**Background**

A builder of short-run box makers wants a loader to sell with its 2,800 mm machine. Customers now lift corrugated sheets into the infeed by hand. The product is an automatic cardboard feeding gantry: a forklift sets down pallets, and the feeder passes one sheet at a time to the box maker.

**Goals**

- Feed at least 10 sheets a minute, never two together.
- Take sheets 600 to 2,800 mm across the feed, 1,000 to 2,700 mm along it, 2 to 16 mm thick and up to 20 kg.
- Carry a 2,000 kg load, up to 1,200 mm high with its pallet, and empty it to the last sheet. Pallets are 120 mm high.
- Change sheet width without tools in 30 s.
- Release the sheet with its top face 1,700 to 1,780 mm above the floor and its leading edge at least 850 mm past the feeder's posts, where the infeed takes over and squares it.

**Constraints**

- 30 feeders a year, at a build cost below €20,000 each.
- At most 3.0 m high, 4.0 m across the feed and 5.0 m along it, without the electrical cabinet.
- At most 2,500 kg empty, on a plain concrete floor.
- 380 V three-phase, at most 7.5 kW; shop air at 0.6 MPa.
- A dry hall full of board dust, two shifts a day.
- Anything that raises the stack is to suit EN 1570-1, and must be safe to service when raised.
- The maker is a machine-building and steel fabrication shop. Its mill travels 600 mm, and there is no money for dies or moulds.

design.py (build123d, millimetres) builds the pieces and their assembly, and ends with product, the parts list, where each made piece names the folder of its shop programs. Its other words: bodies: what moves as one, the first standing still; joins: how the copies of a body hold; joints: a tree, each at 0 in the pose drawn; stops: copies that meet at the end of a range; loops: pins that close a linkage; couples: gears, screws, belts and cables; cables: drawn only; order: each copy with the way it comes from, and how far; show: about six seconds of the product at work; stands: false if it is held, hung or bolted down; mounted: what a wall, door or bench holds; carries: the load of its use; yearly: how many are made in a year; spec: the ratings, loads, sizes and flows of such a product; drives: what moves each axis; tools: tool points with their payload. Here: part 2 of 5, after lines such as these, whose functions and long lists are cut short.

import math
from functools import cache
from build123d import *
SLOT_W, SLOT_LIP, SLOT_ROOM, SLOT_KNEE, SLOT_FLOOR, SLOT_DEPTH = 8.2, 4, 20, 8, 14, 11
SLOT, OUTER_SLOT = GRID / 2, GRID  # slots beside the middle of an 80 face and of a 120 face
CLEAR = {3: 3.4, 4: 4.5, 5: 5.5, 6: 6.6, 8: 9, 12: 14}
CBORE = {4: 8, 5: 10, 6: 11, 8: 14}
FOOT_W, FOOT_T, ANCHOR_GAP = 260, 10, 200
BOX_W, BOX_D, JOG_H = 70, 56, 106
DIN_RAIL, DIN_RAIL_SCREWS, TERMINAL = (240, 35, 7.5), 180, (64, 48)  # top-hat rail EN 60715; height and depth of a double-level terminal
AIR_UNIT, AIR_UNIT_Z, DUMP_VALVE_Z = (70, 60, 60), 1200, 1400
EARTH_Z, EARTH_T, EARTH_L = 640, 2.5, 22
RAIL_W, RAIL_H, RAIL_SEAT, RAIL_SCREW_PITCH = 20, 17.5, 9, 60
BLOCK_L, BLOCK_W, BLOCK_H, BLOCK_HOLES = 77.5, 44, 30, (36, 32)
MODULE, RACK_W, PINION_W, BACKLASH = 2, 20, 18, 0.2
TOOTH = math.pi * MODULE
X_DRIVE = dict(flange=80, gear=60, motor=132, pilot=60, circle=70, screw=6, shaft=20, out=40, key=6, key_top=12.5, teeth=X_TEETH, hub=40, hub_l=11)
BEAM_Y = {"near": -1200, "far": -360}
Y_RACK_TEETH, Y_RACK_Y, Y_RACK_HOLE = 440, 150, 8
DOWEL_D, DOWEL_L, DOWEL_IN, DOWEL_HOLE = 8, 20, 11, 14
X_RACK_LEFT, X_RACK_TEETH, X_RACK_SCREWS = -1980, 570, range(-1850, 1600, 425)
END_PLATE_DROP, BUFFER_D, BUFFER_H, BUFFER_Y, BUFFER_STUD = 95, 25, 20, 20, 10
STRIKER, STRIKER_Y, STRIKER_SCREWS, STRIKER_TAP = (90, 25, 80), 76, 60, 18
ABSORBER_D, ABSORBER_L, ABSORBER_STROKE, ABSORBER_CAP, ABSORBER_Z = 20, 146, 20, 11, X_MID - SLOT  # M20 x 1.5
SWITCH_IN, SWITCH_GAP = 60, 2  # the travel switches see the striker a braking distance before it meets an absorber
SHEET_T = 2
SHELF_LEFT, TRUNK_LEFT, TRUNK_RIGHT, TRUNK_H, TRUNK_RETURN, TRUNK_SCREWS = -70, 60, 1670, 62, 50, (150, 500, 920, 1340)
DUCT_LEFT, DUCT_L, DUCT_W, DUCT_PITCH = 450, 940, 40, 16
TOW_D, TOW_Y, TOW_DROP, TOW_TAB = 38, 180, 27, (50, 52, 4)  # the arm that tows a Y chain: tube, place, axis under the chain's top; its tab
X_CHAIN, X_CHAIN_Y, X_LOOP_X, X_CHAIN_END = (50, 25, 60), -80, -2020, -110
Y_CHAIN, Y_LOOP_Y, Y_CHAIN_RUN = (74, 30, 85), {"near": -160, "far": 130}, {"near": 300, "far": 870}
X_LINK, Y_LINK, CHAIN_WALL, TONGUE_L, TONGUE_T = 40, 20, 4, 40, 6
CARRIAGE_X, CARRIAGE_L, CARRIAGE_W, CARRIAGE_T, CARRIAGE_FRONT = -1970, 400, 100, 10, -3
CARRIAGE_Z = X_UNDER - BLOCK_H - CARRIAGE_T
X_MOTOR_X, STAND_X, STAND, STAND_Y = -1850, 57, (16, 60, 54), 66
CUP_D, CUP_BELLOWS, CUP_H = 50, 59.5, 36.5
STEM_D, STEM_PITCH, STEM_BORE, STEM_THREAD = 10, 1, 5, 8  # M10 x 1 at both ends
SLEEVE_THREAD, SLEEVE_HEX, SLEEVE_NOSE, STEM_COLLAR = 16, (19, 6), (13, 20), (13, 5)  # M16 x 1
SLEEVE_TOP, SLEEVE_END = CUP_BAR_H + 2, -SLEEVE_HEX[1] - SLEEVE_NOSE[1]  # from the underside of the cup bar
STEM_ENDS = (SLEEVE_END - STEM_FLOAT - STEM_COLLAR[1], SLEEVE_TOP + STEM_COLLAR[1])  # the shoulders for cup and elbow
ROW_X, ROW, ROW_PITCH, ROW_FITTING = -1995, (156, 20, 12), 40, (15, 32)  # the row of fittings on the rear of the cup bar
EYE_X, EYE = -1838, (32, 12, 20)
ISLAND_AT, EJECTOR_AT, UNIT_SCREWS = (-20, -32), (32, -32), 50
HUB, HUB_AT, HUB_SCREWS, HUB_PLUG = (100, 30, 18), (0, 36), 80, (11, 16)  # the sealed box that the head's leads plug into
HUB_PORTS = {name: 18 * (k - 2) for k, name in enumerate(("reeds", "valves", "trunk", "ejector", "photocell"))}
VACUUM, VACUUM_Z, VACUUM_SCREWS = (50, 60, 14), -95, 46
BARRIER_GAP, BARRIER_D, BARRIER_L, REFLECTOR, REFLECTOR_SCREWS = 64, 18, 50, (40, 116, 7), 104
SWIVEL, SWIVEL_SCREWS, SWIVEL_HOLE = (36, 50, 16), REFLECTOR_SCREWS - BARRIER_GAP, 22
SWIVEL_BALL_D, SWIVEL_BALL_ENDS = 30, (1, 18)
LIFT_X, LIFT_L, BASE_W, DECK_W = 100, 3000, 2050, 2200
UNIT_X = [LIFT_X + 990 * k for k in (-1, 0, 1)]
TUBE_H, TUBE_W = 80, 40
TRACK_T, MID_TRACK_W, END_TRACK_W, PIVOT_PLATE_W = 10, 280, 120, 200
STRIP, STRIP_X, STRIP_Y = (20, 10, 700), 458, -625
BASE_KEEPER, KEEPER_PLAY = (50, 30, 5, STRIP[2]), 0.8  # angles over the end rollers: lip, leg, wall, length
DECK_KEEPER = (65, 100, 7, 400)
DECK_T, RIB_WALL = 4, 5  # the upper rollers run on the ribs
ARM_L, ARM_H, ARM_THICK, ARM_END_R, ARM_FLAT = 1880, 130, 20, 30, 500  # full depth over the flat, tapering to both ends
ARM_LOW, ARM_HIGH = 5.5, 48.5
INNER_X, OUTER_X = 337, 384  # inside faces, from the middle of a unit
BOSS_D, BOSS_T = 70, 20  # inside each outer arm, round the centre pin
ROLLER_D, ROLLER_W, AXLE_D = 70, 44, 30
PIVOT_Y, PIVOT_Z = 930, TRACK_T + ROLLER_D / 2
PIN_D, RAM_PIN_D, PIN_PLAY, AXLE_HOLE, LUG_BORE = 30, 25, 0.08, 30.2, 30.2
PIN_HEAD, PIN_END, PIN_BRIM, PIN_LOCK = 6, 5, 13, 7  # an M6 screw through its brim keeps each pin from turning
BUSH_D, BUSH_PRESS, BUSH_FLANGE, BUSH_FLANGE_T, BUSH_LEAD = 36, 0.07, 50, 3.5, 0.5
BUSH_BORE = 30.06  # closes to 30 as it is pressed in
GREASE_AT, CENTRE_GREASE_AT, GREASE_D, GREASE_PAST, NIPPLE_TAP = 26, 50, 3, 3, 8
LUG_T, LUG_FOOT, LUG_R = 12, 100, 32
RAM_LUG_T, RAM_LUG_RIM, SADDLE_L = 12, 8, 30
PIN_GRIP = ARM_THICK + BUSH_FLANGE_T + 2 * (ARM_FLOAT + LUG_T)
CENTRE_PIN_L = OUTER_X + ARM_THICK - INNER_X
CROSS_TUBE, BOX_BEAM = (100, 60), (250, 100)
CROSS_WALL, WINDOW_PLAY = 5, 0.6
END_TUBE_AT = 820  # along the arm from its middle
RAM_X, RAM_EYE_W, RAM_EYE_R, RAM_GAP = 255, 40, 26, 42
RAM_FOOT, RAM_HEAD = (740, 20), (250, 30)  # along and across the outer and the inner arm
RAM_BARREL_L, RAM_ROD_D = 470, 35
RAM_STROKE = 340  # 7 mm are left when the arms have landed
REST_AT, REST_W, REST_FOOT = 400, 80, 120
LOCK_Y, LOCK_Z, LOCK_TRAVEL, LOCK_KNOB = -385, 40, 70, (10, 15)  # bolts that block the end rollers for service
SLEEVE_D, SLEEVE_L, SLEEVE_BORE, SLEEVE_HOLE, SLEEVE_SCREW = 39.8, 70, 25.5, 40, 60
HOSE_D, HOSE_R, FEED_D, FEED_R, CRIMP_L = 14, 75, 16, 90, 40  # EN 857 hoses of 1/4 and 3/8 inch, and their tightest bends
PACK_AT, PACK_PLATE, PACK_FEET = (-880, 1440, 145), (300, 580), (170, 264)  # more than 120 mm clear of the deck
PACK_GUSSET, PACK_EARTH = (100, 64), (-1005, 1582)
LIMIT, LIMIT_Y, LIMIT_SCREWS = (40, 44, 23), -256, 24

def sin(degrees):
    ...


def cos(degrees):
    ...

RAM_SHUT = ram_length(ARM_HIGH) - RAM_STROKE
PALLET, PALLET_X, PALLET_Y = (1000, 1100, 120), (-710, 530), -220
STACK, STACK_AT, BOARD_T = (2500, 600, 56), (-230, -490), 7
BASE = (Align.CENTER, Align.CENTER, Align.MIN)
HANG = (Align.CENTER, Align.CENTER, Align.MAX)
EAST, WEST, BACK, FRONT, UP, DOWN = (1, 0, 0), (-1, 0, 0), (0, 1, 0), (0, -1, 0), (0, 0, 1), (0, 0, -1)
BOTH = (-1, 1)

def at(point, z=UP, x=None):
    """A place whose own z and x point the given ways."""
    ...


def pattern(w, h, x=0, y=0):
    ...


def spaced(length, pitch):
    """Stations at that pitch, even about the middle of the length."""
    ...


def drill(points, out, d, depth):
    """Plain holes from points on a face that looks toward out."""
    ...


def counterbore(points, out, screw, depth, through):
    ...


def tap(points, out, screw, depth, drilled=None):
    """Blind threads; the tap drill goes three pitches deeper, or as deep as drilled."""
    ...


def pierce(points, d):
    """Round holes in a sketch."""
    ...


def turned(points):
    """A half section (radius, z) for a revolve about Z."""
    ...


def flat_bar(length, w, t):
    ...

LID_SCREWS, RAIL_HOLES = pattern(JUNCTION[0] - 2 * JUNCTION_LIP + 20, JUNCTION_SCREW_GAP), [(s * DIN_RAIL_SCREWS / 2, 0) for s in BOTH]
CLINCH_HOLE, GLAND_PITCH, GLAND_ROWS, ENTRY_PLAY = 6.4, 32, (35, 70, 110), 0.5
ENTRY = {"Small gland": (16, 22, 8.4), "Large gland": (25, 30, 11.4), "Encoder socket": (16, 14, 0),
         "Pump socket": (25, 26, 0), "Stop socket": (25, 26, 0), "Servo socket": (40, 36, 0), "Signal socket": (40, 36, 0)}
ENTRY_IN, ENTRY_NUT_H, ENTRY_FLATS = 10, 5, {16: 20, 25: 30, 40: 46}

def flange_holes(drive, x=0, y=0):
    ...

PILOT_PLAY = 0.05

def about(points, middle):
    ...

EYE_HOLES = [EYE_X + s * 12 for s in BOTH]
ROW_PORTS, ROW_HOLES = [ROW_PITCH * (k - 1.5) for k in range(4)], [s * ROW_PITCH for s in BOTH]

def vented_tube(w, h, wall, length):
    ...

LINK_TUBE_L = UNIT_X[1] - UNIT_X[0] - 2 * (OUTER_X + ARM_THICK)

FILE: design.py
@cache
def make_link_tube():
    return vented_tube(*CROSS_TUBE, CROSS_WALL, LINK_TUBE_L)


@cache
def make_deck_plate():
    return flat_bar(DECK_W, LIFT_L / 3, DECK_T)


TRACK_L = BASE_W - 2 * TUBE_W - PIVOT_PLATE_W
TRACK_Y = -PIVOT_PLATE_W / 2
TRACK_ANCHOR = 50 - TRACK_L / 2
MID_TRACK_X = [(a + b) / 2 for a, b in zip(UNIT_X, UNIT_X[1:])]
PIVOT_PLATE_Y = BASE_W / 2 - TUBE_W - PIVOT_PLATE_W / 2
PIVOT_ANCHOR_X = [*MID_TRACK_X, *[LIFT_X + s * u for s in BOTH for u in (780, 1200, 1415)]]  # those at the end units leave room to draw the pivot pins


@cache
def make_mid_track():
    with BuildPart() as track:
        with BuildSketch():
            Rectangle(TRACK_L, MID_TRACK_W)
            pierce([(TRACK_ANCHOR, 0)], CLEAR[12])  # M12 floor anchor
        extrude(amount=TRACK_T)
    return track.part


@cache
def make_end_track():
    with BuildPart() as track:
        with BuildSketch():
            Rectangle(TRACK_L, END_TRACK_W)
            pierce([(LIMIT_Y - TRACK_Y + s * LIMIT_SCREWS / 2, 0) for s in BOTH], 4)
        extrude(amount=TRACK_T)
    return track.part


@cache
def make_pivot_plate():
    """Anchored in line with the pivots, which pull upward while the arms lie on the rest blocks."""
    with BuildPart() as plate:
        with BuildSketch():
            Rectangle(LIFT_L - 2 * TUBE_W, PIVOT_PLATE_W)
            pierce([(x - LIFT_X, PIVOT_Y - PIVOT_PLATE_Y) for x in PIVOT_ANCHOR_X], CLEAR[12])  # M12 floor anchors
        extrude(amount=TRACK_T)
    return plate.part


@cache
def make_guide_strip():
    """Stitch welded beside a roller's way."""
    return flat_bar(STRIP[2], *STRIP[:2])


def keeper(lip, leg, wall, length):
    """An angle along X that keeps a roller on its track; the lip points to +Y, the leg to +Z."""
    with BuildPart() as angle:
        with BuildSketch(Plane.YZ):
            Polygon((0, 0), (lip, 0), (lip, wall), (wall, wall), (wall, leg), (0, leg), align=None)
        extrude(amount=length / 2, both=True)
    return angle.part


@cache
def make_base_keeper():
    return keeper(*BASE_KEEPER)


@cache
def make_deck_keeper():
    return keeper(*DECK_KEEPER)


# Where the tapered underside of an outer arm lands when the deck is down, and its slope there
TAPER_L = (ARM_L - ARM_FLAT) / 2
TAPER = math.atan2(ARM_H / 2, TAPER_L) - math.asin(ARM_END_R / math.hypot(ARM_H / 2, TAPER_L))
REST_DEPTH = ARM_H / 2 - (REST_AT - ARM_FLAT / 2) * math.tan(TAPER)
REST_Y = PIVOT_Y - (ARM_L / 2 - REST_AT) * cos(ARM_LOW) + REST_DEPTH * sin(ARM_LOW)
REST_H = PIVOT_Z + (ARM_L / 2 + REST_AT) * sin(ARM_LOW) - REST_DEPTH * cos(ARM_LOW) - TRACK_T
REST_SLOPE = math.radians(ARM_LOW) + TAPER


@cache
def make_rest_block():
    """An outer arm lands on it before the pistons bottom, so that loading does not go through the cylinders."""
    toe = (REST_FOOT - REST_W) / 2
    with BuildPart() as block:
        with BuildSketch():
            Polygon((-toe, 0), (REST_W + toe, 0), (REST_W, REST_H + REST_W * math.tan(REST_SLOPE)), (0, REST_H), align=None)
        extrude(amount=ARM_THICK)
    return block.part


@cache
def make_lock_sleeve():
    """Welded through the base's end tube; z = 0 is flush with the tube's inner face. The thumb screw stands toward +X."""
    with BuildPart() as sleeve:
        Cylinder(SLEEVE_D / 2, SLEEVE_L, align=BASE)
        drill([(0, 0, 0)], DOWN, SLEEVE_BORE, SLEEVE_L)
        drill([(SLEEVE_D / 2, 0, SLEEVE_SCREW)], EAST, 8, SLEEVE_D / 2)
    return sleeve.part


PACK_PLATE_Y = BASE_W / 2 + PACK_PLATE[1] / 2
PACK_HOLES = pattern(*PACK_FEET, *PACK_AT[:2])


@cache
def make_pack_plate():
    with BuildPart() as plate:
        with BuildSketch() as outline:
            Rectangle(*PACK_PLATE)
            fillet(outline.vertices().group_by(Axis.Y)[-1], 20)
            pierce(about([*PACK_HOLES, PACK_EARTH], (PACK_AT[0], PACK_PLATE_Y)), 8)
        extrude(amount=TRACK_T)
    return plate.part


@cache
def make_pack_gusset():
    length, h = PACK_GUSSET
    with BuildPart() as gusset:
        with BuildSketch():
            Polygon((0, 0), (length, 0), (length, 10), (15, h), (0, h), align=None)
        extrude(amount=TRACK_T)
    return gusset.part


def lock_r(d):
    """From a pin's axis to the screw that keeps it from turning."""
    return d / 2 + PIN_LOCK


LUG_LOCK, ARM_LOCKS = (0, ROLLER_D / 2 + lock_r(PIN_D)), [(s * lock_r(PIN_D), 0) for s in BOTH]


@cache
def make_pivot_lug():
    """Stands on y = 0; base and deck take the same lug."""
    with BuildPart() as lug:
        with BuildSketch():
            add(wrapped([(0, ROLLER_D / 2, LUG_R)], [(s * LUG_FOOT / 2, v) for s in BOTH for v in (0, 10)]))
            pierce([(0, ROLLER_D / 2)], LUG_BORE)
            pierce([LUG_LOCK], 6)
        extrude(amount=LUG_T)
    return lug.part


def wrapped(eyes, corners):
    """The outline drawn tight round eyes (x, y, radius) and corner points."""
    rounds = [*eyes, *[(x, y, 0) for x, y in corners]]
    outermost = lambda a: max(rounds, key=lambda c: c[0] * cos(a) + c[1] * sin(a) + c[2])
    chain = [outermost(a + 0.25) for a in range(360)]
    chain = [c for k, c in enumerate(chain) if c != chain[k - 1]]
    sides = []
    for p, q in zip(chain, chain[1:] + chain[:1]):
        a = math.degrees(math.atan2(q[1] - p[1], q[0] - p[0]) - math.acos((p[2] - q[2]) / math.dist(p[:2], q[:2])))
        sides.append([(c[0] + c[2] * cos(a), c[1] + c[2] * sin(a)) for c in (p, q)])
    with BuildSketch() as outline:
        with BuildLine():
            for k, side in enumerate(sides):
                Line(*side)
                if chain[k][2]:
                    TangentArc(sides[k - 1][1], side[0], tangent=Vector(sides[k - 1][1]) - Vector(sides[k - 1][0]))
        make_face()
    return outline.sketch


def scissor_arm(bores, locks=()):
    """About its middle pivot; bores from the floor end to the deck end."""
    with BuildPart() as arm:
        with BuildSketch():
            add(wrapped([(s * ARM_L / 2, 0, ARM_END_R) for s in BOTH], pattern(ARM_FLAT, ARM_H)))
            for k, d in enumerate(bores):
                pierce([((k - 1) * ARM_L / 2, 0)], d)
            for point in locks:
                pierce([point], 6)
        extrude(amount=ARM_THICK)
    return arm.part


@cache
def make_outer_arm():
    return scissor_arm((AXLE_HOLE, PIN_D, BUSH_D), ARM_LOCKS)


@cache
def make_inner_arm():
    return scissor_arm((BUSH_D, BUSH_D, AXLE_HOLE))


@cache
def make_pivot_boss():
    """Lengthens the centre pin's seat, and leaves room for the oil pipe between the arms."""
    return ring(PIN_D, BOSS_D, BOSS_T)


def eye_lock(eye):
    return eye[0] - lock_r(RAM_PIN_D), eye[1]


def ram_lug(tube, eye, rim):
    """A plate seated on a hollow section, with the eye for a cylinder; rim: the rounds that close its outline."""
    w, h = tube
    with BuildPart() as lug:
        with BuildSketch():
            add(wrapped([(*eye, RAM_EYE_R), *rim], []))
            with Locations((-WINDOW_PLAY / 2, WINDOW_PLAY / 2)):
                RectangleRounded(w + WINDOW_PLAY, h + WINDOW_PLAY, 1.5 * CROSS_WALL, mode=Mode.SUBTRACT)
            pierce([eye], RAM_PIN_D)
            pierce([eye_lock(eye)], 6)
        extrude(amount=RAM_LUG_T)
    return lug.part


FOOT_EYE, HEAD_EYE = (END_TUBE_AT - RAM_FOOT[0], -RAM_FOOT[1]), (RAM_HEAD[0], -RAM_HEAD[1])


@cache
def make_foot_lug():
    """A strap threaded on an end tube."""
    corner = 1.5 * CROSS_WALL
    return ram_lug(CROSS_TUBE, FOOT_EYE, [(x, y, corner + RAM_LUG_RIM) for x, y in pattern(*[side - 2 * corner for side in CROSS_TUBE])])


@cache
def make_head_lug():
    """A saddle astride the narrow face of the box beam."""
    (w, h), r = BOX_BEAM, RAM_LUG_RIM / 2
    return ram_lug(BOX_BEAM, HEAD_EYE, [(x, s * (h / 2 + r), r) for x in (w / 2 - SADDLE_L, w / 2 + RAM_LUG_RIM) for s in BOTH])


LOW_AXLE_L = 2 * (OUTER_X + ARM_THICK + ROLLER_W) - 1
HIGH_AXLE_L = 2 * (INNER_X + ARM_THICK + ROLLER_W) - 1
AXLE_TAP = 25


def axle(length):
    with BuildPart() as bar:
        Cylinder(AXLE_D / 2, length, rotation=(0, 90, 0))
        for end in BOTH:
            tap([(end * length / 2, 0, 0)], (end, 0, 0), 10, AXLE_TAP)
    return bar.part


@cache
def make_low_axle():
    return axle(LOW_AXLE_L)


@cache
def make_high_axle():
    return axle(HIGH_AXLE_L)


# DIN 471 circlips: groove diameter, thickness, outside
CIRCLIP = {PIN_D: (28.6, 1.5, 36), RAM_PIN_D: (23.9, 1.2, 30.5)}
RAM_PIN_GRIP = RAM_GAP + 2 * RAM_LUG_T
LOCK_GRIP = SLEEVE_L + LOCK_TRAVEL - 0.5


def pin_outline(d, grip, brim=PIN_BRIM, high=PIN_HEAD):
    """The head bears on z = 0; a circlip groove lies just past the grip."""
    r, head, groove, width = (d - PIN_PLAY) / 2, d / 2 + brim, CIRCLIP[d][0] / 2, CIRCLIP[d][1] + 0.1
    z = -grip - 0.4
    end = z - width - PIN_END
    return [(0, end), (r - 1, end), (r, end + 1), (r, z - width), (groove, z - width), (groove, z), (r, z), (r, 0), (head, 0), (head, high - 1), (head - 1, high), (0, high)]


def grease_way(depth):
    """From a nipple in the head down the middle, and out into the bush at that depth."""
    tap([(0, 0, PIN_HEAD)], UP, 6, NIPPLE_TAP, PIN_HEAD + depth + GREASE_PAST)
    drill([(PIN_D / 2, 0, -depth)], EAST, GREASE_D, PIN_D)


@cache
def make_pivot_pin():
    with BuildPart() as pin:
        revolve(turned(pin_outline(PIN_D, PIN_GRIP)), Axis.Z)
        grease_way(GREASE_AT)
        drill([(lock_r(PIN_D), 0, PIN_HEAD)], UP, CLEAR[6], PIN_HEAD)
    return pin.part


def stub_outline():
    r = (PIN_D - PIN_PLAY) / 2
    return [(0, -CENTRE_PIN_L), (r - 1, -CENTRE_PIN_L), (r, 1 - CENTRE_PIN_L), *pin_outline(PIN_D, PIN_GRIP)[-5:]]


@cache
def make_centre_pin():
    """Its end lies inside the box beam, so two screws through the head hold it in the outer arm."""
    with BuildPart() as pin:
        revolve(turned(stub_outline()), Axis.Z)
        grease_way(CENTRE_GREASE_AT)
        drill([(*p, PIN_HEAD) for p in ARM_LOCKS], UP, CLEAR[6], PIN_HEAD)
    return pin.part


@cache
def make_cylinder_pin():
    with BuildPart() as pin:
        revolve(turned(pin_outline(RAM_PIN_D, RAM_PIN_GRIP)), Axis.Z)
        drill([(lock_r(RAM_PIN_D), 0, PIN_HEAD)], UP, CLEAR[6], PIN_HEAD)
    return pin.part


@cache
def make_lock_bolt():
    """Pushed in from outside with the deck at the top, it stands in an end roller's way; its circlip keeps it in the sleeve."""
    with BuildPart() as bolt:
        revolve(turned(pin_outline(RAM_PIN_D, LOCK_GRIP, *LOCK_KNOB)), Axis.Z)
    return bolt.part


BUSH_L = ARM_THICK - 0.5


@cache
def make_pivot_bush():
    """Pressed into an arm up to its flange, which is the thrust washer."""
    bore, seat, lead = BUSH_BORE / 2, (BUSH_D + BUSH_PRESS) / 2, BUSH_LEAD
    with BuildPart() as bush:
        revolve(turned([(bore, -BUSH_L), (seat - lead, -BUSH_L), (seat, lead - BUSH_L), (seat, 0), (BUSH_FLANGE / 2, 0), (BUSH_FLANGE / 2, BUSH_FLANGE_T),
                        (bore + lead, BUSH_FLANGE_T), (bore, BUSH_FLANGE_T - lead)]), Axis.Z)
    return bush.part


# ---------------------------------------------------------------- bought parts

# Head diameter, head height and key of ISO 4762 cap screws and ISO 7380 button screws
HEADS = {"ISO4762": {3: (5.5, 3, 2.5), 4: (7, 4, 3), 5: (8.5, 5, 4), 6: (10, 6, 5), 8: (13, 8, 6), 10: (16, 10, 8)},
         "ISO7380": {3: (5.7, 1.65, 2), 4: (7.6, 2.2, 2.5), 5: (9.5, 2.75, 3), 6: (10.5, 3.3, 4), 8: (14, 4.4, 5), 10: (17.5, 5.5, 6)}}
STANDARD = {"Cap": "ISO4762", "Button": "ISO7380"}


@cache
def make_screw(name):
    """By its name, such as "Cap screw M8x20"."""
    d, length = map(int, name.split("M")[-1].split("x"))
    wide, high, key = HEADS[STANDARD[name.split()[0]]][d]
    crown = [(wide / 2, high)] if name.startswith("Cap") else [(wide / 2, 0.15 * high), (0.45 * wide, 0.4 * high), (0.35 * wide, 0.75 * high), (0.22 * wide, high)]
    with BuildPart() as screw:
        revolve(turned([(0, -length), (d / 2, -length), (d / 2, 0), (wide / 2, 0), *crown, (0, high)]), Axis.Z)
        with BuildSketch(Plane.XY.offset(high)):
            RegularPolygon(key / 2, 6, major_radius=False)
        extrude(amount=-0.55 * high, mode=Mode.SUBTRACT)
    return screw.part


@cache
def make_set_screw(length):
    with BuildPart() as screw:
        Cylinder(2, length, align=HANG)
        with BuildSketch():
            RegularPolygon(1, 6, major_radius=False)
        extrude(amount=-2, mode=Mode.SUBTRACT)
    return screw.part


NUT_NOSE, NUT_DEPTH, NUT_L = 1.5, 10, 20


@cache
def make_slot_nut(d, length=NUT_L):
    """For an 8 mm slot that runs along X; z = 0 is the profile's face. A long one is tapped for all the screws of a rail."""
    half = [(6.5, -NUT_DEPTH), (9, -SLOT_KNEE + 0.5), (9, -SLOT_LIP), (3.9, -SLOT_LIP)] + ([(3.9, -NUT_NOSE)] if d < 8 else [])
    with BuildPart() as nut:
        with BuildSketch(Plane.YZ):
            Polygon(*half, *[(-y, z) for y, z in half[::-1]], align=None)
        extrude(amount=length / 2, both=True)
        drill([(x, 0, 0) for x in spaced(length, RAIL_SCREW_PITCH) or [0]], UP, d, NUT_DEPTH)
    return nut.part


def ring(bore, outside, t):
    with BuildPart() as washer:
        Cylinder(outside / 2, t, align=BASE)
        drill([(0, 0, t)], UP, bore, t)
    return washer.part


SWITCH_NUT_H, BARRIER_NUT_H, ABSORBER_NUT_H = 6, 4, 10


def hex_nut(d, flats, h):
    with BuildPart() as nut:
        with BuildSketch():
            RegularPolygon(flats / 2, 6, major_radius=False)
            Circle(d / 2, mode=Mode.SUBTRACT)
        extrude(amount=h)
    return nut.part


@cache
def make_circlip(d):
    groove, t, outside = CIRCLIP[d]
    with BuildPart() as clip:
        with BuildSketch():
            Circle(outside / 2)
            with Locations(*[(outside / 2 - 0.5, s * 3.5) for s in BOTH]):
                Circle(2.4)
                Circle(1, mode=Mode.SUBTRACT)
            Circle(groove / 2, mode=Mode.SUBTRACT)
            Rectangle(outside, 2, align=(Align.MIN, Align.CENTER), mode=Mode.SUBTRACT)
        extrude(amount=-t)
    return clip.part


@cache
def make_dowel():
    with BuildPart() as dowel:
        Cylinder(DOWEL_D / 2, DOWEL_L, align=BASE)
        chamfer(dowel.edges().filter_by(GeomType.CIRCLE), 0.8)
    return dowel.part


THUMB_L = 16


@cache
def make_thumb_screw():
    with BuildPart() as screw:
        revolve(turned([(0, -THUMB_L), (4, -THUMB_L), (4, 0), (8, 0), (8, 12), (15, 12), (15, 18), (0, 18)]), Axis.Z)
    return screw.part


@cache
def make_floor_anchor():
    """Stud, washer and nut; z = 0 is the top of the plate."""
    with BuildPart() as anchor:
        revolve(turned([(0, -FOOT_T), (6, -FOOT_T), (6, 0), (12, 0), (12, 2.5), (6, 2.5), (6, 19), (5, 20), (0, 20)]), Axis.Z)
        with BuildSketch(Plane.XY.offset(2.5)):
            RegularPolygon(9, 6, major_radius=False)
        extrude(amount=10.8)
    return anchor.part


WASHER_T, SMALL_WASHER_T, PLAIN_WASHER_T, NIPPLE_THREAD = 3, 1, 1.6, 5.5


@cache
def make_grease_nipple():
    with BuildPart() as nipple:
        revolve(turned([(0, -NIPPLE_THREAD), (3, -NIPPLE_THREAD), (3, 3), (2.4, 5), (2.4, 6.5), (3.25, 8), (2.2, 10.5), (0, 10.5)]), Axis.Z)
        with BuildSketch():
            RegularPolygon(3.5, 6, major_radius=False)
        extrude(amount=3)
    return nipple.part


@cache
def make_earth_lug():
    """Ring terminal on its toothed washer; the lead leaves toward +X."""
    with BuildPart() as lug:
        Cylinder(8, EARTH_T, align=BASE)
        Box(EARTH_L, 6, EARTH_T, align=(Align.MIN, Align.CENTER, Align.MIN))
        with Locations(at((EARTH_L, 0, 3.5), EAST)):
            Cylinder(3.2, 10, align=HANG)
        drill([(0, 0, EARTH_T)], UP, 8.4, EARTH_T)
    return lug.part


@cache
def make_axle_washer():
    return ring(10.5, 40, WASHER_T)


@cache
def make_roller():
    """Yoke track roller with its inner ring and side plates."""
    r, bore, plate = ROLLER_D / 2, AXLE_D / 2 + 0.02, 23
    with BuildPart() as roller:
        revolve(turned([(bore, 0), (plate, 0), (plate, 2), (r - 2, 2), (r, 4), (r, ROLLER_W - 4), (r - 2, ROLLER_W - 2), (plate, ROLLER_W - 2), (plate, ROLLER_W), (bore, ROLLER_W)]), Axis.Z)
    return roller.part


def rail_section(play):
    r = RAIL_W / 2
    half = [(r, 0), (r, 4), (r - 2.5, 6.5), (r - 2.5, 9.5), (r, 12), (r, 15), (r - 2, RAIL_H)]
    half = [(y + play, z + play * (z == RAIL_H)) for y, z in half]
    with BuildSketch(Plane.YZ) as section:
        Polygon(*half, *[(-y, z) for y, z in half[::-1]], align=None)
    return section.sketch


@cache
def make_rail(length):
    """Along X, with its foot on z = 0."""
    with BuildPart() as rail:
        extrude(rail_section(0), length / 2, both=True)
        counterbore([(x, 0, RAIL_H) for x in spaced(length, RAIL_SCREW_PITCH)], UP, 5, RAIL_H - RAIL_SEAT, RAIL_H)
    return rail.part


BLOCK_TAP = 6


@cache
def make_ball_block():
    """A steel body between two wiper caps; z = 0 is the rail's foot."""
    with BuildPart() as block:
        with Locations((0, 0, BLOCK_H)):
            Box(50.5, BLOCK_W, BLOCK_H - 4.6, align=HANG)
        with Locations((0, 0, BLOCK_H - 1)):
            Box(BLOCK_L, BLOCK_W - 1, BLOCK_H - 5.6, align=HANG)
        extrude(rail_section(0.06), BLOCK_L, both=True, mode=Mode.SUBTRACT)
        drill([(*p, BLOCK_H) for p in pattern(*BLOCK_HOLES)], UP, 5, BLOCK_TAP)
    return block.part


def rack_bar(teeth):
    """From x = 0, a gap's middle; the back lies on y = 0 and the teeth point to +Y."""
    slope, root = math.tan(math.radians(20)), RACK_W - 2.25 * MODULE
    tip, foot = TOOTH / 4 - MODULE * slope, TOOTH / 4 + 1.25 * MODULE * slope
    flanks = [((k + 0.5) * TOOTH + u, v) for k in range(teeth) for u, v in ((-foot, root), (-tip, RACK_W), (tip, RACK_W), (foot, root))]
    extrude(Face(Wire.make_polygon([(teeth * TOOTH, 0), (teeth * TOOTH, root), *flanks[::-1], (0, root), (0, 0)])), RACK_W, dir=UP)


RACK_TAP, RACK_SEAT = 13, 12
Y_RACK_L = Y_RACK_TEETH * TOOTH
Y_RACK_START = Y_RACK_Y - Y_RACK_L / 2
Y_RACK_SCREWS = [Y_RACK_L / 2 + u for u in spaced(Y_RACK_L, 450)]


@cache
def make_x_rack():
    with BuildPart() as rack:
        rack_bar(X_RACK_TEETH)
        drill([(x - X_RACK_LEFT, 0, RACK_W / 2) for x in X_RACK_SCREWS], FRONT, 6, RACK_TAP)
    return rack.part


@cache
def make_y_rack():
    with BuildPart() as rack:
        rack_bar(Y_RACK_TEETH)
        counterbore([(x, Y_RACK_HOLE, RACK_W) for x in Y_RACK_SCREWS], UP, 6, RACK_W - RACK_SEAT, RACK_W)
    return rack.part


def gear_outline(teeth):
    """Involute teeth of 20 degrees; the first points along +X."""
    pitch = MODULE * teeth / 2
    base, tip, root = pitch * cos(20), pitch + MODULE, pitch - 1.25 * MODULE
    involute = lambda r: math.degrees(math.tan(a := math.acos(min(base / r, 1))) - a)
    half = lambda r: 90 / teeth - math.degrees(BACKLASH / 2 / pitch) + involute(pitch) - involute(r)
    point = lambda r, k, side: (r * cos(a := 360 * k / teeth + side * half(r)), r * sin(a))
    start = max(base, root)
    with BuildSketch() as outline:
        with BuildLine():
            for k in range(teeth):
                for side in BOTH:
                    ThreePointArc(*[point(r, k, side) for r in (start, (start + tip) / 2, tip)])
                    if root < base:
                        Line(point(root, k, side), point(base, k, side))
                RadiusArc(point(tip, k, -1), point(tip, k, 1), -tip)
                RadiusArc(point(root, k, 1), point(root, k + 1, -1), -root)
        make_face()
    return outline.sketch


KEYWAY_PLAY = 0.3


def pinion(drive):
    """Hub from z = 0, then the teeth; a set screw bears on the key, toward +X."""
    with BuildPart() as wheel:
        Cylinder(drive["hub"] / 2, drive["hub_l"], align=BASE)
        extrude(Pos(0, 0, drive["hub_l"]) * gear_outline(drive["teeth"]), PINION_W, dir=UP)
        with BuildSketch():
            Circle(drive["shaft"] / 2)
            Rectangle(drive["key_top"] + KEYWAY_PLAY, drive["key"], align=(Align.MIN, Align.CENTER))
        extrude(amount=drive["hub_l"] + PINION_W, mode=Mode.SUBTRACT)
        drill([(drive["hub"] / 2, 0, drive["hub_l"] / 2)], EAST, 4, drive["hub"] / 2)
    return wheel.part


GEAR_TAP, SHAFT_IN, PLUG = 12, 30, (16, 14)


def gear_head(drive):
    """Round between two square flanges. Its face is z = 0, the output points to +Z."""
    w, length = drive["flange"], drive["gear"]
    with BuildPart() as gear:
        Cylinder((drive["pilot"] - PILOT_PLAY) / 2, 3, align=BASE)
        Cylinder(w / 2 - 1, length, align=HANG)
        for z in (0, 18 - length):
            with BuildSketch(Plane.XY.offset(z)):
                RectangleRounded(w, w, w / 8)
            extrude(amount=-18)
        gear_face(drive)
    return gear.part


def gear_face(drive):
    drill([(0, 0, 3)], UP, drive["shaft"] + 0.06, SHAFT_IN + 3.1)
    drill([(*p, 0) for p in flange_holes(drive)], UP, drive["screw"], GEAR_TAP)


def square_housing(drive, start, length):
    with BuildSketch(Plane.XY.offset(start)) as section:
        RectangleRounded(drive["flange"], drive["flange"], 4)
    extrude(section.sketch, -length)


@cache
def make_x_gear_head():
    """Flush with its motor, so that the two make one plain block."""
    with BuildPart() as gear:
        Cylinder((X_DRIVE["pilot"] - PILOT_PLAY) / 2, 3, align=BASE)
        square_housing(X_DRIVE, 0, X_DRIVE["gear"])
        gear_face(X_DRIVE)
    return gear.part


@cache
def make_x_servo():
    with BuildPart() as motor:
        square_housing(X_DRIVE, -X_DRIVE["gear"], X_DRIVE["motor"])
        chamfer(motor.edges().group_by(Axis.Z)[0], 1.5)
        with Locations(*[at((0, X_DRIVE["flange"] / 2, z), BACK) for z in plug_z(X_DRIVE)]):
            Box(PLUG[0], PLUG[0], PLUG[1], align=BASE)
    return motor.part


def plug_z(drive):
    """Where the power and the encoder plug stand on the motor."""
    end = -drive["gear"] - drive["motor"]
    return end + 55, end + 18


def servo(drive):
    w, start, length = drive["flange"], -drive["gear"], drive["motor"]
    with BuildPart() as motor:
        with BuildSketch(Plane.XY.offset(start)):
            RectangleRounded(w, w, w / 12)
        extrude(amount=-10)
        with BuildSketch(Plane.XY.offset(start)) as stator:
            Rectangle(w, w)
            chamfer(stator.vertices(), w / 6)
        extrude(amount=32 - length)
        with BuildSketch(Plane.XY.offset(start)):
            RectangleRounded(w - 4, w - 4, w / 4)
        extrude(amount=-length)
        with Locations(*[at((0, w / 2 - 3, z), BACK) for z in plug_z(drive)]):
            Box(PLUG[0], PLUG[0], PLUG[1] + 3, align=BASE)
    return motor.part


def gear_shaft(drive):
    """With its parallel key toward +X."""
    with BuildPart() as shaft:
        with Locations((0, 0, -SHAFT_IN)):
            Cylinder(drive["shaft"] / 2 - 0.01, SHAFT_IN + drive["out"], align=BASE)
        with Locations((0, 0, 10)):
            Box(drive["key_top"], drive["key"] - 0.02, drive["out"] - 12, align=(Align.MIN, Align.CENTER, Align.MIN))
    return shaft.part

SLIDE_TAP, SIDE_TAP, PISTON_H, END_WALL = 14, 6.5, 10, 6
VACUUM_HOLES = [VACUUM_Z + s * VACUUM_SCREWS / 2 for s in BOTH]


def guided_body(size, side_holes=()):
    """Guided air cylinder; it hangs from z = 0 and has its two ports toward -Y."""
    with BuildPart() as body:
        with BuildSketch():
            RectangleRounded(size["w"], size["d"], 3)
            with Locations(*pattern(size["bore"] / 2, size["d"])):
                Rectangle(4, 6, mode=Mode.SUBTRACT)  # reed switch grooves
            pierce([(s * size["guides"] / 2, 0) for s in BOTH], size["guide"] + 0.08)
        extrude(amount=-size["l"])
        drill([(0, 0, -size["l"] + END_WALL)], DOWN, size["bore"], size["stroke"] + PISTON_H)
        drill([(0, 0, -size["l"])], DOWN, size["rod"] + 0.1, END_WALL)
        drill([(*p, 0) for p in pattern(*size["holes"])], UP, size["screw"], SLIDE_TAP)
        if side_holes:
            drill([(-size["w"] / 2, 0, z) for z in side_holes], WEST, 4, SIDE_TAP)
        with Locations(*[at(p, FRONT) for p in air_ports(size)]):
            Cylinder(6, 12, align=HANG)
    return body.part


def air_ports(size):
    return [(-size["w"] / 4, -size["d"] / 2 - 12, z) for z in (-0.4 * size["l"], 12 - size["l"])]


def guided_rods(size):
    """Piston, guide rods and tool plate, drawn in."""
    top = -size["l"] - size["gap"]
    with BuildPart() as rods:
        with BuildSketch(Plane.XY.offset(top)):
            RectangleRounded(size["w"] - 2, size["d"] - 4, 3)
        extrude(amount=-size["plate"])
        with Locations(*[(s * size["guides"] / 2, 0, top) for s in BOTH]):
            Cylinder(size["guide"] / 2, size["proud"] - top, align=BASE)
        piston = size["gap"] + END_WALL + size["stroke"]
        with Locations((0, 0, top)):
            Cylinder(size["rod"] / 2, piston, align=BASE)
        with Locations((0, 0, top + piston)):
            Cylinder(size["bore"] / 2 - 0.05, PISTON_H, align=BASE)
        drill([(*p, top - size["plate"]) for p in pattern(*size["holes"])], DOWN, size["screw"], size["plate"])
    return rods.part


@cache
def make_cup():
    """Bellows cup with its M10 x 1 insert; the lip is z = 0."""
    lip, fold = CUP_D / 2, CUP_BELLOWS / 2
    outside = [(lip, 0), (lip, 1), (15, 8), (fold, 15), (fold, 17), (12, 27), (9, 29), (9, CUP_H)]
    inside = [(STEM_D / 2, CUP_H), (STEM_D / 2, CUP_H - STEM_THREAD), (STEM_BORE / 2, CUP_H - STEM_THREAD), (STEM_BORE / 2, 25), (11, 25), (fold - 4, 16), (11, 8), (lip - 2, 0)]
    with BuildPart() as cup:
        revolve(turned(outside + inside), Axis.Z)
    return cup.part


@cache
def make_plunger_sleeve():
    """Screwed into the cup bar from below, up to its hexagon; the spring lies inside it."""
    with BuildPart() as sleeve:
        Cylinder(SLEEVE_THREAD / 2, SLEEVE_TOP, align=BASE)
        Cylinder(SLEEVE_NOSE[0] / 2, -SLEEVE_END, align=HANG)
        with BuildSketch():
            RegularPolygon(SLEEVE_HEX[0] / 2, 6, major_radius=False)
        extrude(amount=-SLEEVE_HEX[1])
        drill([(0, 0, SLEEVE_TOP)], UP, STEM_D + 0.1, SLEEVE_TOP - SLEEVE_END)
    return sleeve.part


@cache
def make_plunger_stem():
    """Hollow, and drawn out: its upper collar lies on the sleeve."""
    (low, high), (collar, t) = STEM_ENDS, STEM_COLLAR
    with BuildPart() as stem:
        with Locations((0, 0, low - STEM_THREAD)):
            Cylinder(STEM_D / 2, high - low + 2 * STEM_THREAD, align=BASE)
        with Locations((0, 0, low), (0, 0, high - t)):
            Cylinder(collar / 2, t, align=BASE)
        drill([(0, 0, high + STEM_THREAD)], UP, STEM_BORE, high - low + 2 * STEM_THREAD)
    return stem.part


ELBOW_H, ELBOW_OUT = 18, 18


@cache
def make_elbow():
    """Swivel push-in elbow with a female thread; the tube leaves toward +X."""
    with BuildPart() as elbow:
        with BuildSketch():
            RegularPolygon(8.5, 6, major_radius=False)
        extrude(amount=STEM_THREAD + 3)
        Cylinder(5.5, ELBOW_H + 6, align=BASE)
        with Locations(at((0, 0, ELBOW_H), EAST)):
            Cylinder(5, ELBOW_OUT, align=BASE)
        drill([(0, 0, 0)], DOWN, STEM_D, STEM_THREAD + 1)
        drill([(0, 0, 0)], DOWN, STEM_BORE, ELBOW_H + 3)
        drill([(ELBOW_OUT, 0, ELBOW_H)], EAST, 4, ELBOW_OUT)
    return elbow.part


@cache
def make_shock_absorber():
    """Its cap's face is z = 0."""
    r, body = ABSORBER_D / 2, ABSORBER_CAP + ABSORBER_STROKE
    with BuildPart() as absorber:
        revolve(turned([(0, 0), (r - 1, 0), (r - 1, ABSORBER_CAP), (3, ABSORBER_CAP), (3, body), (r, body), (r, ABSORBER_L), (0, ABSORBER_L)]), Axis.Z)
    return absorber.part


@cache
def make_buffer():
    with BuildPart() as stop:
        Cylinder(BUFFER_D / 2, BUFFER_H, align=BASE)
        fillet(stop.edges().sort_by(Axis.Z)[-1], 2)
        Cylinder(3, BUFFER_STUD, align=HANG)
    return stop.part


SWITCH_L, SWITCH_Z = 45, CARRIAGE_Z + CARRIAGE_T + STRIKER[2] + SWITCH_GAP


@cache
def make_travel_switch():
    """Its sensing face is z = 0."""
    with BuildPart() as switch:
        Cylinder(6, SWITCH_L, align=BASE)
    return switch.part


@cache
def make_stack_barrier():
    """About its middle; the lens looks toward +Z."""
    with BuildPart() as barrier:
        Cylinder(BARRIER_D / 2, BARRIER_L)
    return barrier.part


@cache
def make_swivel_clamp():
    """Its two screws draw its halves onto the ball."""
    with BuildPart() as clamp:
        with BuildSketch():
            RectangleRounded(*SWIVEL[:2], 8)
            pierce([(0, s * SWIVEL_SCREWS / 2) for s in BOTH], CLEAR[4])
        extrude(amount=SWIVEL[2])
        with Locations((0, 0, SWIVEL[2] / 2)):
            Sphere(SWIVEL_BALL_D / 2, mode=Mode.SUBTRACT)
    return clamp.part


@cache
def make_swivel_ball():
    low, high = SWIVEL_BALL_ENDS
    with BuildPart() as ball:
        with Locations((0, 0, SWIVEL[2] / 2)):
            Sphere(SWIVEL_BALL_D / 2)
        split(bisect_by=Plane.XY.offset(low))
        split(bisect_by=Plane.XY.offset(high), keep=Keep.BOTTOM)
        drill([(0, 0, high)], UP, BARRIER_D, high - low)
    return ball.part


@cache
def make_reflector():
    with BuildPart() as reflector:
        with BuildSketch():
            RectangleRounded(*REFLECTOR[:2], 4)
            pierce([(0, s * REFLECTOR_SCREWS / 2) for s in BOTH], CLEAR[4])
        extrude(amount=REFLECTOR[2])
    return reflector.part


@cache
def make_stack_eye():
    """Photocell that looks down and finds the stack's edges as the head moves; its back is z = 0."""
    with BuildPart() as eye:
        Box(EYE[0], EYE[2], EYE[1], align=BASE)
        with Locations(at((0, -EYE[2] / 2, EYE[1] / 2), FRONT)):
            Cylinder(4, 1, align=BASE)
        drill([(x - EYE_X, 0, EYE[1]) for x in EYE_HOLES], UP, CLEAR[3], EYE[1])
    return eye.part


@cache
def make_limit_switch():
    with BuildPart() as switch:
        Box(*LIMIT, align=BASE)
        counterbore([(0, s * LIMIT_SCREWS / 2, LIMIT[2]) for s in BOTH], UP, 4, LIMIT[2] - BOX_SEAT, LIMIT[2])
    return switch.part


ISLAND, VALVE_PITCH, EJECTOR, UNIT_TAP = (60, 84, 40), 19, (30, 84, 36), 8


@cache
def make_valve_island():
    with BuildPart() as island:
        Box(*ISLAND[:2], 16, align=BASE)
        with GridLocations(VALVE_PITCH, 0, 3, 1):
            Box(18, ISLAND[1] - 8, ISLAND[2], align=BASE)
        drill([(0, s * UNIT_SCREWS / 2, 0) for s in BOTH], DOWN, 4, UNIT_TAP)
    return island.part


@cache
def make_ejector():
    with BuildPart() as ejector:
        Box(*EJECTOR, align=BASE)
        fillet(ejector.edges().filter_by(Axis.Y), 4)
        drill([(0, s * UNIT_SCREWS / 2, 0) for s in BOTH], DOWN, 4, UNIT_TAP)
    return ejector.part


@cache
def make_lead_hub():
    """With the five moulded plugs of its leads."""
    with BuildPart() as hub:
        with BuildSketch():
            RectangleRounded(*HUB[:2], 5)
        extrude(amount=HUB[2])
        fillet(hub.edges().group_by(Axis.Z)[-1], 2)
        with Locations(*[(x, 0, HUB[2]) for x in HUB_PORTS.values()]):
            Cylinder(HUB_PLUG[0] / 2, HUB_PLUG[1], align=BASE)
        drill([(s * HUB_SCREWS / 2, 0, 0) for s in BOTH], DOWN, 4, UNIT_TAP)
    return hub.part


ROW_TUBE_Z = ROW[2] + ROW_FITTING[1] - 7


@cache
def make_fitting_row():
    """A manifold rail with four upright swivel fittings, whose tubes leave toward -Y: three to cups, the last from the ejector."""
    (d, h), hexagon = ROW_FITTING, 8
    with BuildPart() as row:
        Box(*ROW, align=BASE)
        with BuildSketch(Plane.XY.offset(ROW[2])):
            with Locations(*[(x, 0) for x in ROW_PORTS]):
                RegularPolygon(d / 2 + 1, 6, major_radius=False)
        extrude(amount=hexagon)
        with Locations(*[(x, 0, ROW[2]) for x in ROW_PORTS]):
            Cylinder(d / 2, h, align=BASE)
        with Locations(*[at((x, 0, ROW_TUBE_Z), FRONT) for x in ROW_PORTS]):
            Cylinder(6, ELBOW_OUT, align=BASE)
        drill([(x, 0, ROW[2]) for x in ROW_HOLES], UP, CLEAR[4], ROW[2])
    return row.part


VACUUM_OUTLETS = [(u, 9) for u in (-16, 0, 16)]


@cache
def make_vacuum_manifold():
    """Three push-in outlets on its face; the inlet is in its side."""
    with BuildPart() as manifold:
        Box(*VACUUM, align=BASE)
        with Locations(*[(*p, VACUUM[2]) for p in VACUUM_OUTLETS]):
            Cylinder(6, 8, align=BASE)
        drill([(0, z - VACUUM_Z, VACUUM[2]) for z in VACUUM_HOLES], UP, CLEAR[4], VACUUM[2])
    return manifold.part


def chain_path(radius, lower, upper):
    """The middle line of an energy chain in the XZ plane: the lower run, the loop round the origin, the upper run."""
    return Wire([Edge.make_line((lower, 0, -radius), (0, 0, -radius)), Edge.make_three_point_arc((0, 0, -radius), (-radius, 0, 0), (0, 0, radius)),
                 Edge.make_line((0, 0, radius), (upper, 0, radius))])


def energy_chain(size, pitch, lower, upper, holes, fixed_hole):
    """Two rows of side links with cross bars, and the tongue of the fixed end."""
    w, h, radius = size
    path, outer = chain_path(radius, lower, upper), radius + h / 2
    count = round(path.length / pitch)
    links = [at(path @ ((k + 0.5) / count), tuple(Vector(BACK).cross(path % ((k + 0.5) / count))), tuple(path % ((k + 0.5) / count))) for k in range(count)]
    with BuildPart() as chain:
        with BuildSketch(Plane.XZ) as band:
            Circle(outer)
            Circle(outer - h, mode=Mode.SUBTRACT)
            Rectangle(outer, 2 * outer, align=(Align.MIN, Align.CENTER), mode=Mode.SUBTRACT)
            for length, z in ((lower, -radius), (upper, radius)):
                with Locations((0, z)):
                    Rectangle(length, h, align=(Align.MIN, Align.CENTER))
        extrude(amount=w / 2, both=True)
        extrude(band.sketch, w / 2 - CHAIN_WALL, both=True, mode=Mode.SUBTRACT)
        with Locations(*[link * Pos(0, 0, s * (h / 2 - 2.5)) for link in links for s in BOTH]):
            Box(0.4 * pitch, w - 2, 3)
        with Locations(*[link * Pos(0, s * w / 2, 0) for link in links for s in BOTH]):
            Box(2, 3, h + 2, mode=Mode.SUBTRACT)  # seams between the links
        with Locations((lower - 5, 0, -outer)):
            Box(TONGUE_L + 5, w, TONGUE_T, align=(Align.MIN, Align.CENTER, Align.MIN))
        drill([(lower + TONGUE_L / 2, j * holes / 2, -outer) for j in BOTH], DOWN, fixed_hole, TONGUE_T)
    return chain.part


def chain_end(size, holes):
    """The bracket at the chain's moving end; it hangs from z = 0."""
    w, h, _ = size
    with BuildPart() as end:
        with BuildSketch(Plane.XZ):
            Polygon((-TONGUE_L / 2, -h), (TONGUE_L / 2, -2 * TONGUE_T), (TONGUE_L / 2, 0), (-TONGUE_L / 2, 0), align=None)
        extrude(amount=w / 2, both=True)
        with Locations((0, 0, -TONGUE_T)):
            Box(TONGUE_L, w - 2 * CHAIN_WALL, h, align=HANG, mode=Mode.SUBTRACT)
        drill([(0, j * holes / 2, 0) for j in BOTH], UP, 5, TONGUE_T)
    return end.part


X_CHAIN_RUNS = (X_CHAIN_END - X_LOOP_X, X_MOTOR_X - TONGUE_L / 2 - X_LOOP_X)
Y_CHAIN_RUNS = {side: (Y_CHAIN_RUN[side], TOW_Y - TONGUE_L / 2 - Y_LOOP_Y[side]) for side in BEAM_Y}
DUCT_T = 1.5


@cache
def make_wiring_duct():
    with BuildPart() as duct:
        with BuildSketch(Plane.XZ):
            Rectangle(DUCT_L, DUCT_W, align=Align.MIN)
            with Locations(*[(DUCT_L / 2 + x, 8) for x in spaced(DUCT_L + 20, DUCT_PITCH)]):
                Rectangle(6, DUCT_W - 12, align=(Align.CENTER, Align.MIN), mode=Mode.SUBTRACT)
        extrude(amount=DUCT_W / 2, both=True)
        with Locations((0, 0, DUCT_T)):
            Box(DUCT_L, DUCT_W - 2 * DUCT_T, DUCT_W, align=(Align.MIN, Align.CENTER, Align.MIN), mode=Mode.SUBTRACT)
        drill([(x - DUCT_LEFT, 0, DUCT_T) for x in TRUNK_SCREWS[1:]], UP, CLEAR[5], DUCT_T)
    return duct.part


BOX_BASE, BOX_SEAT, BOX_GLAND, JOG_GLANDS = 26, 4, 14, (20, -20)


def box_screws(h):
    return [(s * SLOT, s * (h / 2 - 9)) for s in BOTH]


def button_base(h, side_glands=()):
    """Back of a push-button station, with glands in its side or one below."""
    with BuildPart() as base:
        with BuildSketch():
            RectangleRounded(BOX_W, h, 6)
        extrude(amount=BOX_BASE)
        with Locations(*[at((-BOX_W / 2, y, BOX_BASE / 2), WEST) for y in side_glands] or [at((0, -h / 2, BOX_BASE / 2), FRONT)]):
            Cylinder(8, BOX_GLAND, align=BASE)
        counterbore([(*p, BOX_BASE) for p in box_screws(h)], UP, 4, BOX_BASE - BOX_SEAT, BOX_BASE)
    return base.part


def button_cover(h, buttons):
    with BuildPart() as cover:
        with BuildSketch(Plane.XY.offset(BOX_BASE)):
            RectangleRounded(BOX_W, h, 6)
        extrude(amount=BOX_D - BOX_BASE)
        fillet(cover.edges().group_by(Axis.Z)[-1], 2)
        drill([(*p, BOX_D) for p in box_screws(h)], UP, CBORE[4], BOX_D)
        drill([(0, y, BOX_D) for y in buttons], UP, 22, 20)  # 22 mm pilot device holes
    return cover.part


JOG_BUTTONS = (18, -18)
MUSHROOM, FLUSH = [(14, 0), (14, 14), (20, 16), (20, 24), (14, 28), (0, 30)], [(14.5, 0), (14.5, 9), (12, 11), (0, 11)]


def push_button(crown):
    with BuildPart() as button:
        revolve(turned([(0, -20), (11, -20), (11, 0), *crown]), Axis.Z)
    return button.part


def entry(piece):
    """A cable gland or panel socket; its hexagon bears on z = 0, and its thread points to -Z."""
    d, high, bore = ENTRY[piece]
    with BuildPart() as part:
        Cylinder(d / 2, ENTRY_IN, align=HANG)
        Cylinder(d / 2 + 1, high, align=BASE)
        fillet(part.edges().sort_by(Axis.Z)[-1], 3 if bore else 1)
        with BuildSketch():
            RegularPolygon(ENTRY_FLATS[d] / 2, 6, major_radius=False)
        extrude(amount=ENTRY_NUT_H)
        drill([(0, 0, high)], UP, *((bore, high + ENTRY_IN) if bore else (d - 5, high / 2)))
    return part.part


def hat_section():
    _, w, h = DIN_RAIL
    half = [(w / 2 - 4, 0), (w / 2 - 4, h - 1), (w / 2, h - 1), (w / 2, h), (w / 2 - 5, h), (w / 2 - 5, 1)]
    with BuildSketch(Plane.YZ) as section:
        Polygon(*half, *[(-y, z) for y, z in half[::-1]], align=None)
    return section.sketch


@cache
def make_din_rail():
    with BuildPart() as rail:
        extrude(hat_section(), DIN_RAIL[0] / 2, both=True)
        drill([(*p, 1) for p in RAIL_HOLES], UP, CLEAR[6], 1)
    return rail.part


TERMINAL_LEVELS, TERMINAL_LATCH = (18, 34), (14, 1.2, 0.6)  # the latch's length, thickness and barb


def terminal_strip(count, pitch):
    """Double-level terminals, whose latches snap over the lips of the rail; z = 0 is the rail's back."""
    (h, d), (_, rail, lip), (length, t, barb) = TERMINAL, DIN_RAIL, TERMINAL_LATCH
    edge, root, foot = rail / 2, lip + length, lip - 3
    half = [(edge - t, lip), (edge - t, root), (edge, root), (edge, lip - 1), (edge - barb, lip - 1), (edge + t / 4, foot), (edge + t, foot), (edge + t, root),
            (edge + 2 * t, root), (edge + 2 * t, foot), (h / 2, foot), (h / 2, d - 8), (h / 2 - 8, d)]
    with BuildPart() as strip:
        with BuildSketch(Plane.YZ):
            Polygon(*half, *[(-y, z) for y, z in half[::-1]], align=None)
        extrude(amount=count * pitch / 2, both=True)
        with Locations((0, 0, d)), GridLocations(pitch, h / 2 - 6, count, 2):
            Box(pitch - 2, 6, 3, align=HANG, mode=Mode.SUBTRACT)  # wells of the clamp screws
    return strip.part


CLINCH_SHANK, CLINCH_BODY = 0.9, (8.7, 2)


@cache
def make_clinch_nut():
    with BuildPart() as nut:
        Cylinder(CLINCH_BODY[0] / 2, CLINCH_BODY[1], align=BASE)
        Cylinder(CLINCH_HOLE / 2, CLINCH_SHANK, align=HANG)
        drill([(0, 0, CLINCH_BODY[1])], UP, 5, CLINCH_BODY[1] + CLINCH_SHANK)
    return nut.part


AIR_UNIT_SCREWS, AIR_OUTLETS, AIR_OUTLET_H = [(s * SLOT, AIR_UNIT[1] / 2 + 26) for s in BOTH], [(x, 40) for x in (-24, -8, 8, 24)], 14
AIR_LINK, DUMP_PLUG = (0, 40), (AIR_UNIT[0] / 2 + 30, 0, 40)


def air_module(top_ports):
    """A block on its bracket, with push-in ports on top."""
    w, h, d = AIR_UNIT
    with BuildSketch() as bracket:
        with Locations((0, 20)):
            RectangleRounded(w, h + 40, 6)
        pierce(AIR_UNIT_SCREWS, CLEAR[8])
    extrude(bracket.sketch, SHEET_T)
    Box(w, h, d, align=BASE)
    with Locations(*[at((x, h / 2, z), BACK) for x, z in top_ports]):
        Cylinder(7, AIR_OUTLET_H, align=BASE)


@cache
def make_air_unit():
    """Filter and regulator, with a gauge in front and the shop's air from the side."""
    w, h, d = AIR_UNIT
    with BuildPart() as unit:
        air_module([AIR_LINK])
        with Locations((0, 0, d)):
            Cylinder(21, 20, align=BASE)
        with Locations(at((0, -h / 2, d / 2), FRONT)):
            Cylinder(24, 100, align=BASE)
        with Locations(at((-w / 2, 0, d / 2), WEST)):
            Cylinder(9, 25, align=BASE)
    return unit.part


@cache
def make_dump_valve():
    """Inlet below, four outlets on top, the silencer in front, the coils and their plug at the side."""
    w, h, d = AIR_UNIT
    with BuildPart() as valve:
        air_module(AIR_OUTLETS)
        with Locations(at((AIR_LINK[0], -h / 2, AIR_LINK[1]), FRONT)):
            Cylinder(7, AIR_OUTLET_H, align=BASE)
        with Locations((0, 0, d)):
            Cylinder(12, 50, align=BASE)
        with Locations(at(DUMP_PLUG, EAST)):
            Box(44, 30, DUMP_PLUG[0] - w / 2, align=HANG)
    return valve.part


RAM_CAP, RAM_GLAND, PORT_AT, PORT_OUT, PORT_ELBOW = 55, 45, 65, 24, (14, 25)


def ram_eye():
    with BuildSketch(Plane.YZ) as eye:
        Circle(RAM_EYE_R)
        Circle(RAM_PIN_D / 2, mode=Mode.SUBTRACT)
    extrude(eye.sketch, RAM_EYE_W / 2, both=True)


RAM_PISTON = RAM_BARREL_L - RAM_GLAND - RAM_CAP - RAM_STROKE


def ram_barrel(bore, outside, elbow=False):
    """The eye's axis is X, the barrel runs along +Z; the port with its burst valve points to +X, and an elbow turns it up the barrel."""
    with BuildPart() as barrel:
        ram_eye()
        revolve(turned([(0, 16), (RAM_ROD_D / 2, 16), (RAM_ROD_D / 2, 38), (outside / 2, 42), (outside / 2, RAM_BARREL_L - 2), (outside / 2 - 2, RAM_BARREL_L), (RAM_ROD_D / 2 + 0.04, RAM_BARREL_L),
                        (RAM_ROD_D / 2 + 0.04, RAM_BARREL_L - RAM_GLAND), (bore / 2, RAM_BARREL_L - RAM_GLAND), (bore / 2, RAM_CAP), (0, RAM_CAP)]), Axis.Z)
        for z, r, length in ((PORT_AT, 10, PORT_OUT), (RAM_BARREL_L - RAM_GLAND - 12, 6, 10)):  # G1/4 port, breather
            with Locations(at((outside / 2 - 3, 0, z), EAST)):
                Cylinder(r, length + 3, align=BASE)
        if elbow:
            with Locations((outside / 2 + PORT_ELBOW[0], 0, PORT_AT)):
                Cylinder(HOSE_D / 2, PORT_ELBOW[1], align=BASE)
    return barrel.part


def ram_rod(bore):
    """From its eye at the origin down to the piston."""
    end = RAM_CAP - RAM_SHUT
    with BuildPart() as rod:
        ram_eye()
        revolve(turned([(0, end), (bore / 2 - 0.04, end), (bore / 2 - 0.04, end + RAM_PISTON), (RAM_ROD_D / 2, end + RAM_PISTON), (RAM_ROD_D / 2, -16), (0, -16)]), Axis.Z)
    return rod.part


MANIFOLD, PACK_FOOT_T, FILTER_Y = (110, 200, 160), 8, -180
PACK_PORTS, FILTER_D, FILTER_HEAD = (-35, 0, 35), 70, 100
COIL_PLUG = (0, 90, MANIFOLD[2] / 2 + 35)
TANK, TANK_DROP, FILLER = (170, 240, 480), 40, (50, 25)  # 20 L, its middle under the motor's axis; the filler cap


@cache
def make_pack_manifold():
    """Centre block with the gear pump, relief, check and lowering valves, on its foot; the origin is on the motor's axis."""
    floor = TRACK_T - PACK_AT[2]
    with BuildPart() as block:
        with Locations((0, 0, floor)):
            Box(PACK_FEET[0] + 30, PACK_FEET[1] + 30, PACK_FOOT_T, align=BASE)
            Box(*MANIFOLD[:2], MANIFOLD[2] / 2 - floor, align=BASE)
        Box(MANIFOLD[0], FILTER_D / 2 - FILTER_Y, FILTER_D, align=(Align.CENTER, Align.MAX, Align.CENTER))
        with Locations(at((MANIFOLD[0] / 2, FILTER_Y, 0), EAST)):
            Cylinder(FILTER_D / 2 - 5, FILTER_HEAD, align=BASE)
        with Locations((0, 40, MANIFOLD[2] / 2)):
            Cylinder(20, 60, align=BASE)  # coil of the lowering valve
        with Locations(at(COIL_PLUG, BACK)):
            Box(28, 28, 40, align=HANG)  # its plug, DIN 43650 A
        with Locations(*[at((x, FILTER_Y - FILTER_D / 2, 0), FRONT) for x in PACK_PORTS]):
            Cylinder(10, 15, align=BASE)  # three outlets of one gallery
        drill([(*p, floor + PACK_FOOT_T) for p in pattern(*PACK_FEET)], UP, CLEAR[8], PACK_FOOT_T)
    return block.part


@cache
def make_pack_tank():
    """Flat steel tank; z = 0 is the manifold's face, and x points down."""
    with BuildPart() as tank:
        with BuildSketch():
            with Locations((TANK_DROP, 0)):
                RectangleRounded(*TANK[:2], 15)
        extrude(amount=TANK[2])
        with Locations(at((TANK_DROP - TANK[0] / 2, TANK[1] / 4, 2 * FILLER[0]), WEST)):
            Cylinder(FILLER[0] / 2, FILLER[1], align=BASE)
    return tank.part


def drum(d, length, fins=0):
    with BuildPart() as body:
        Cylinder(d / 2, length, align=BASE)
        fillet(body.edges().sort_by(Axis.Z)[-1], d / 8)
        if fins:
            with Locations((0, 0, 30)), PolarLocations(d / 2 + 3, fins):
                Box(14, 4, length - 110, align=BASE)
            with Locations(at((0, d / 2 - 10, 90), BACK)):
                Box(90, 90, 60, align=BASE)  # terminal box
    return body.part


@cache
def make_pallet():
    """Stringer pallet with fork notches."""
    (w, length, h), board = PALLET, 18
    with BuildPart() as pallet:
        with Locations((0, 0, board)), GridLocations((w - 45) / 2, 0, 3, 1):
            Box(45, length, h - 2 * board, align=BASE)
        with GridLocations(0, 0.45 * length, 1, 2):
            Box(w, 220, 2 * (board + 40), mode=Mode.SUBTRACT)
        with GridLocations(0, (length - 100) / 2, 1, 3):
            Box(w, 100, board, align=BASE)
        with Locations((0, 0, h)), GridLocations(0, (length - 100) / 6, 1, 7):
            Box(w, 100, board, align=HANG)
    return pallet.part


@cache
def make_stack():
    with BuildPart() as stack:
        with Locations(*[(k % 2 * 4, k % 3 * 2 - 2, k * BOARD_T) for k in range(STACK[2] // BOARD_T)]):
            Box(*STACK[:2], BOARD_T, align=BASE)
    return stack.part


# ---------------------------------------------------------------- where each copy stands, and how it gets there

PLACES, BODIES, JOINS, SLOT_NUTS = {}, {"frame": []}, [], {}


def place(piece, where, body="frame"):
    PLACES.setdefault(piece, []).append(where if isinstance(where, Location) else Pos(where))
    BODIES.setdefault(body, []).append(copy := f"{piece}-{len(PLACES[piece])}")
    return copy


def join(how, copies, *others):
    JOINS.extend([copy, other, how] for copy in listed(copies) for other in others)


def listed(copies):
    return [copies] if isinstance(copies, str) else copies


def put(copies, way=None, travel=150):
    return {"put": listed(copies), "from": list(way), "travel": travel} if way else {"put": listed(copies)}


def put_along(copies, *moves):
    """Straight moves, from its place outward."""
    return {"put": listed(copies), "path": [list(move) for move in moves]}


def group(name, steps, way, travel=300):
    """Built aside, then brought in as one."""
    return [{"group": name, "steps": steps}, put("@" + name, way, travel)]


def group_along(name, steps, *moves):
    return [{"group": name, "steps": steps}, put_along("@" + name, *moves)]


def toward(way, sign):
    return tuple(sign * c for c in way)


def shifted(point, way, distance):
    return tuple(p + distance * c for p, c in zip(point, way))


def screws(name, points, out, body="frame"):
    """The step that drives screws whose heads bear at the points."""
    return put([place(name, at(p, out), body) for p in points], out, int(name.split("x")[-1]) + 30)


def slot_nut(beam, d, point, out, along, body="frame"):
    SLOT_NUTS.setdefault(beam, []).append(place(f"Slot nut M{d}", at(point, out, along), body))


def slot_screws(beam, name, points, out, grip, along, body="frame"):
    """Screws through grip of metal into slot nuts; the points lie on the profile's face."""
    for point in points:
        slot_nut(beam, int(name.split("M")[-1].split("x")[0]), point, out, along, body)
    return screws(name, [shifted(p, out, grip) for p in points], out, body)


def with_nuts(beam, along, length):
    """A profile, and its slot nuts slid in from one end."""
    return [put(beam), put(SLOT_NUTS.setdefault(beam, []), along, length + 50)]


def rail_steps(beam, axis, length, middle, along, blocks, body="frame"):
    """A rail under its beam, screwed through every hole to a nut bar in the slot; the blocks are slid along for the screws under them."""
    where = at(middle, DOWN, along)
    SLOT_NUTS[beam].append(place(f"{axis} nut bar", where, body))
    points = [shifted(shifted(middle, along, u), DOWN, RAIL_SEAT) for u in spaced(length, RAIL_SCREW_PITCH)]
    reach = lambda point, block: (Vector(point) - PLACES[f"{axis} block"][int(block.split("-")[1]) - 1].position).dot(Vector(along))
    covered = [p for p in points if any(abs(reach(p, block)) < BLOCK_L / 2 + CBORE[5] for block in blocks)]
    return [put([place(f"{axis} rail", where, body), *blocks], DOWN), screws("Cap screw M5x16", [p for p in points if p not in covered], DOWN, body),
            screws("Cap screw M5x16", covered, DOWN, body) | {"aside": {block: list(toward(along, 4 * BLOCK_L)) for block in blocks}}]
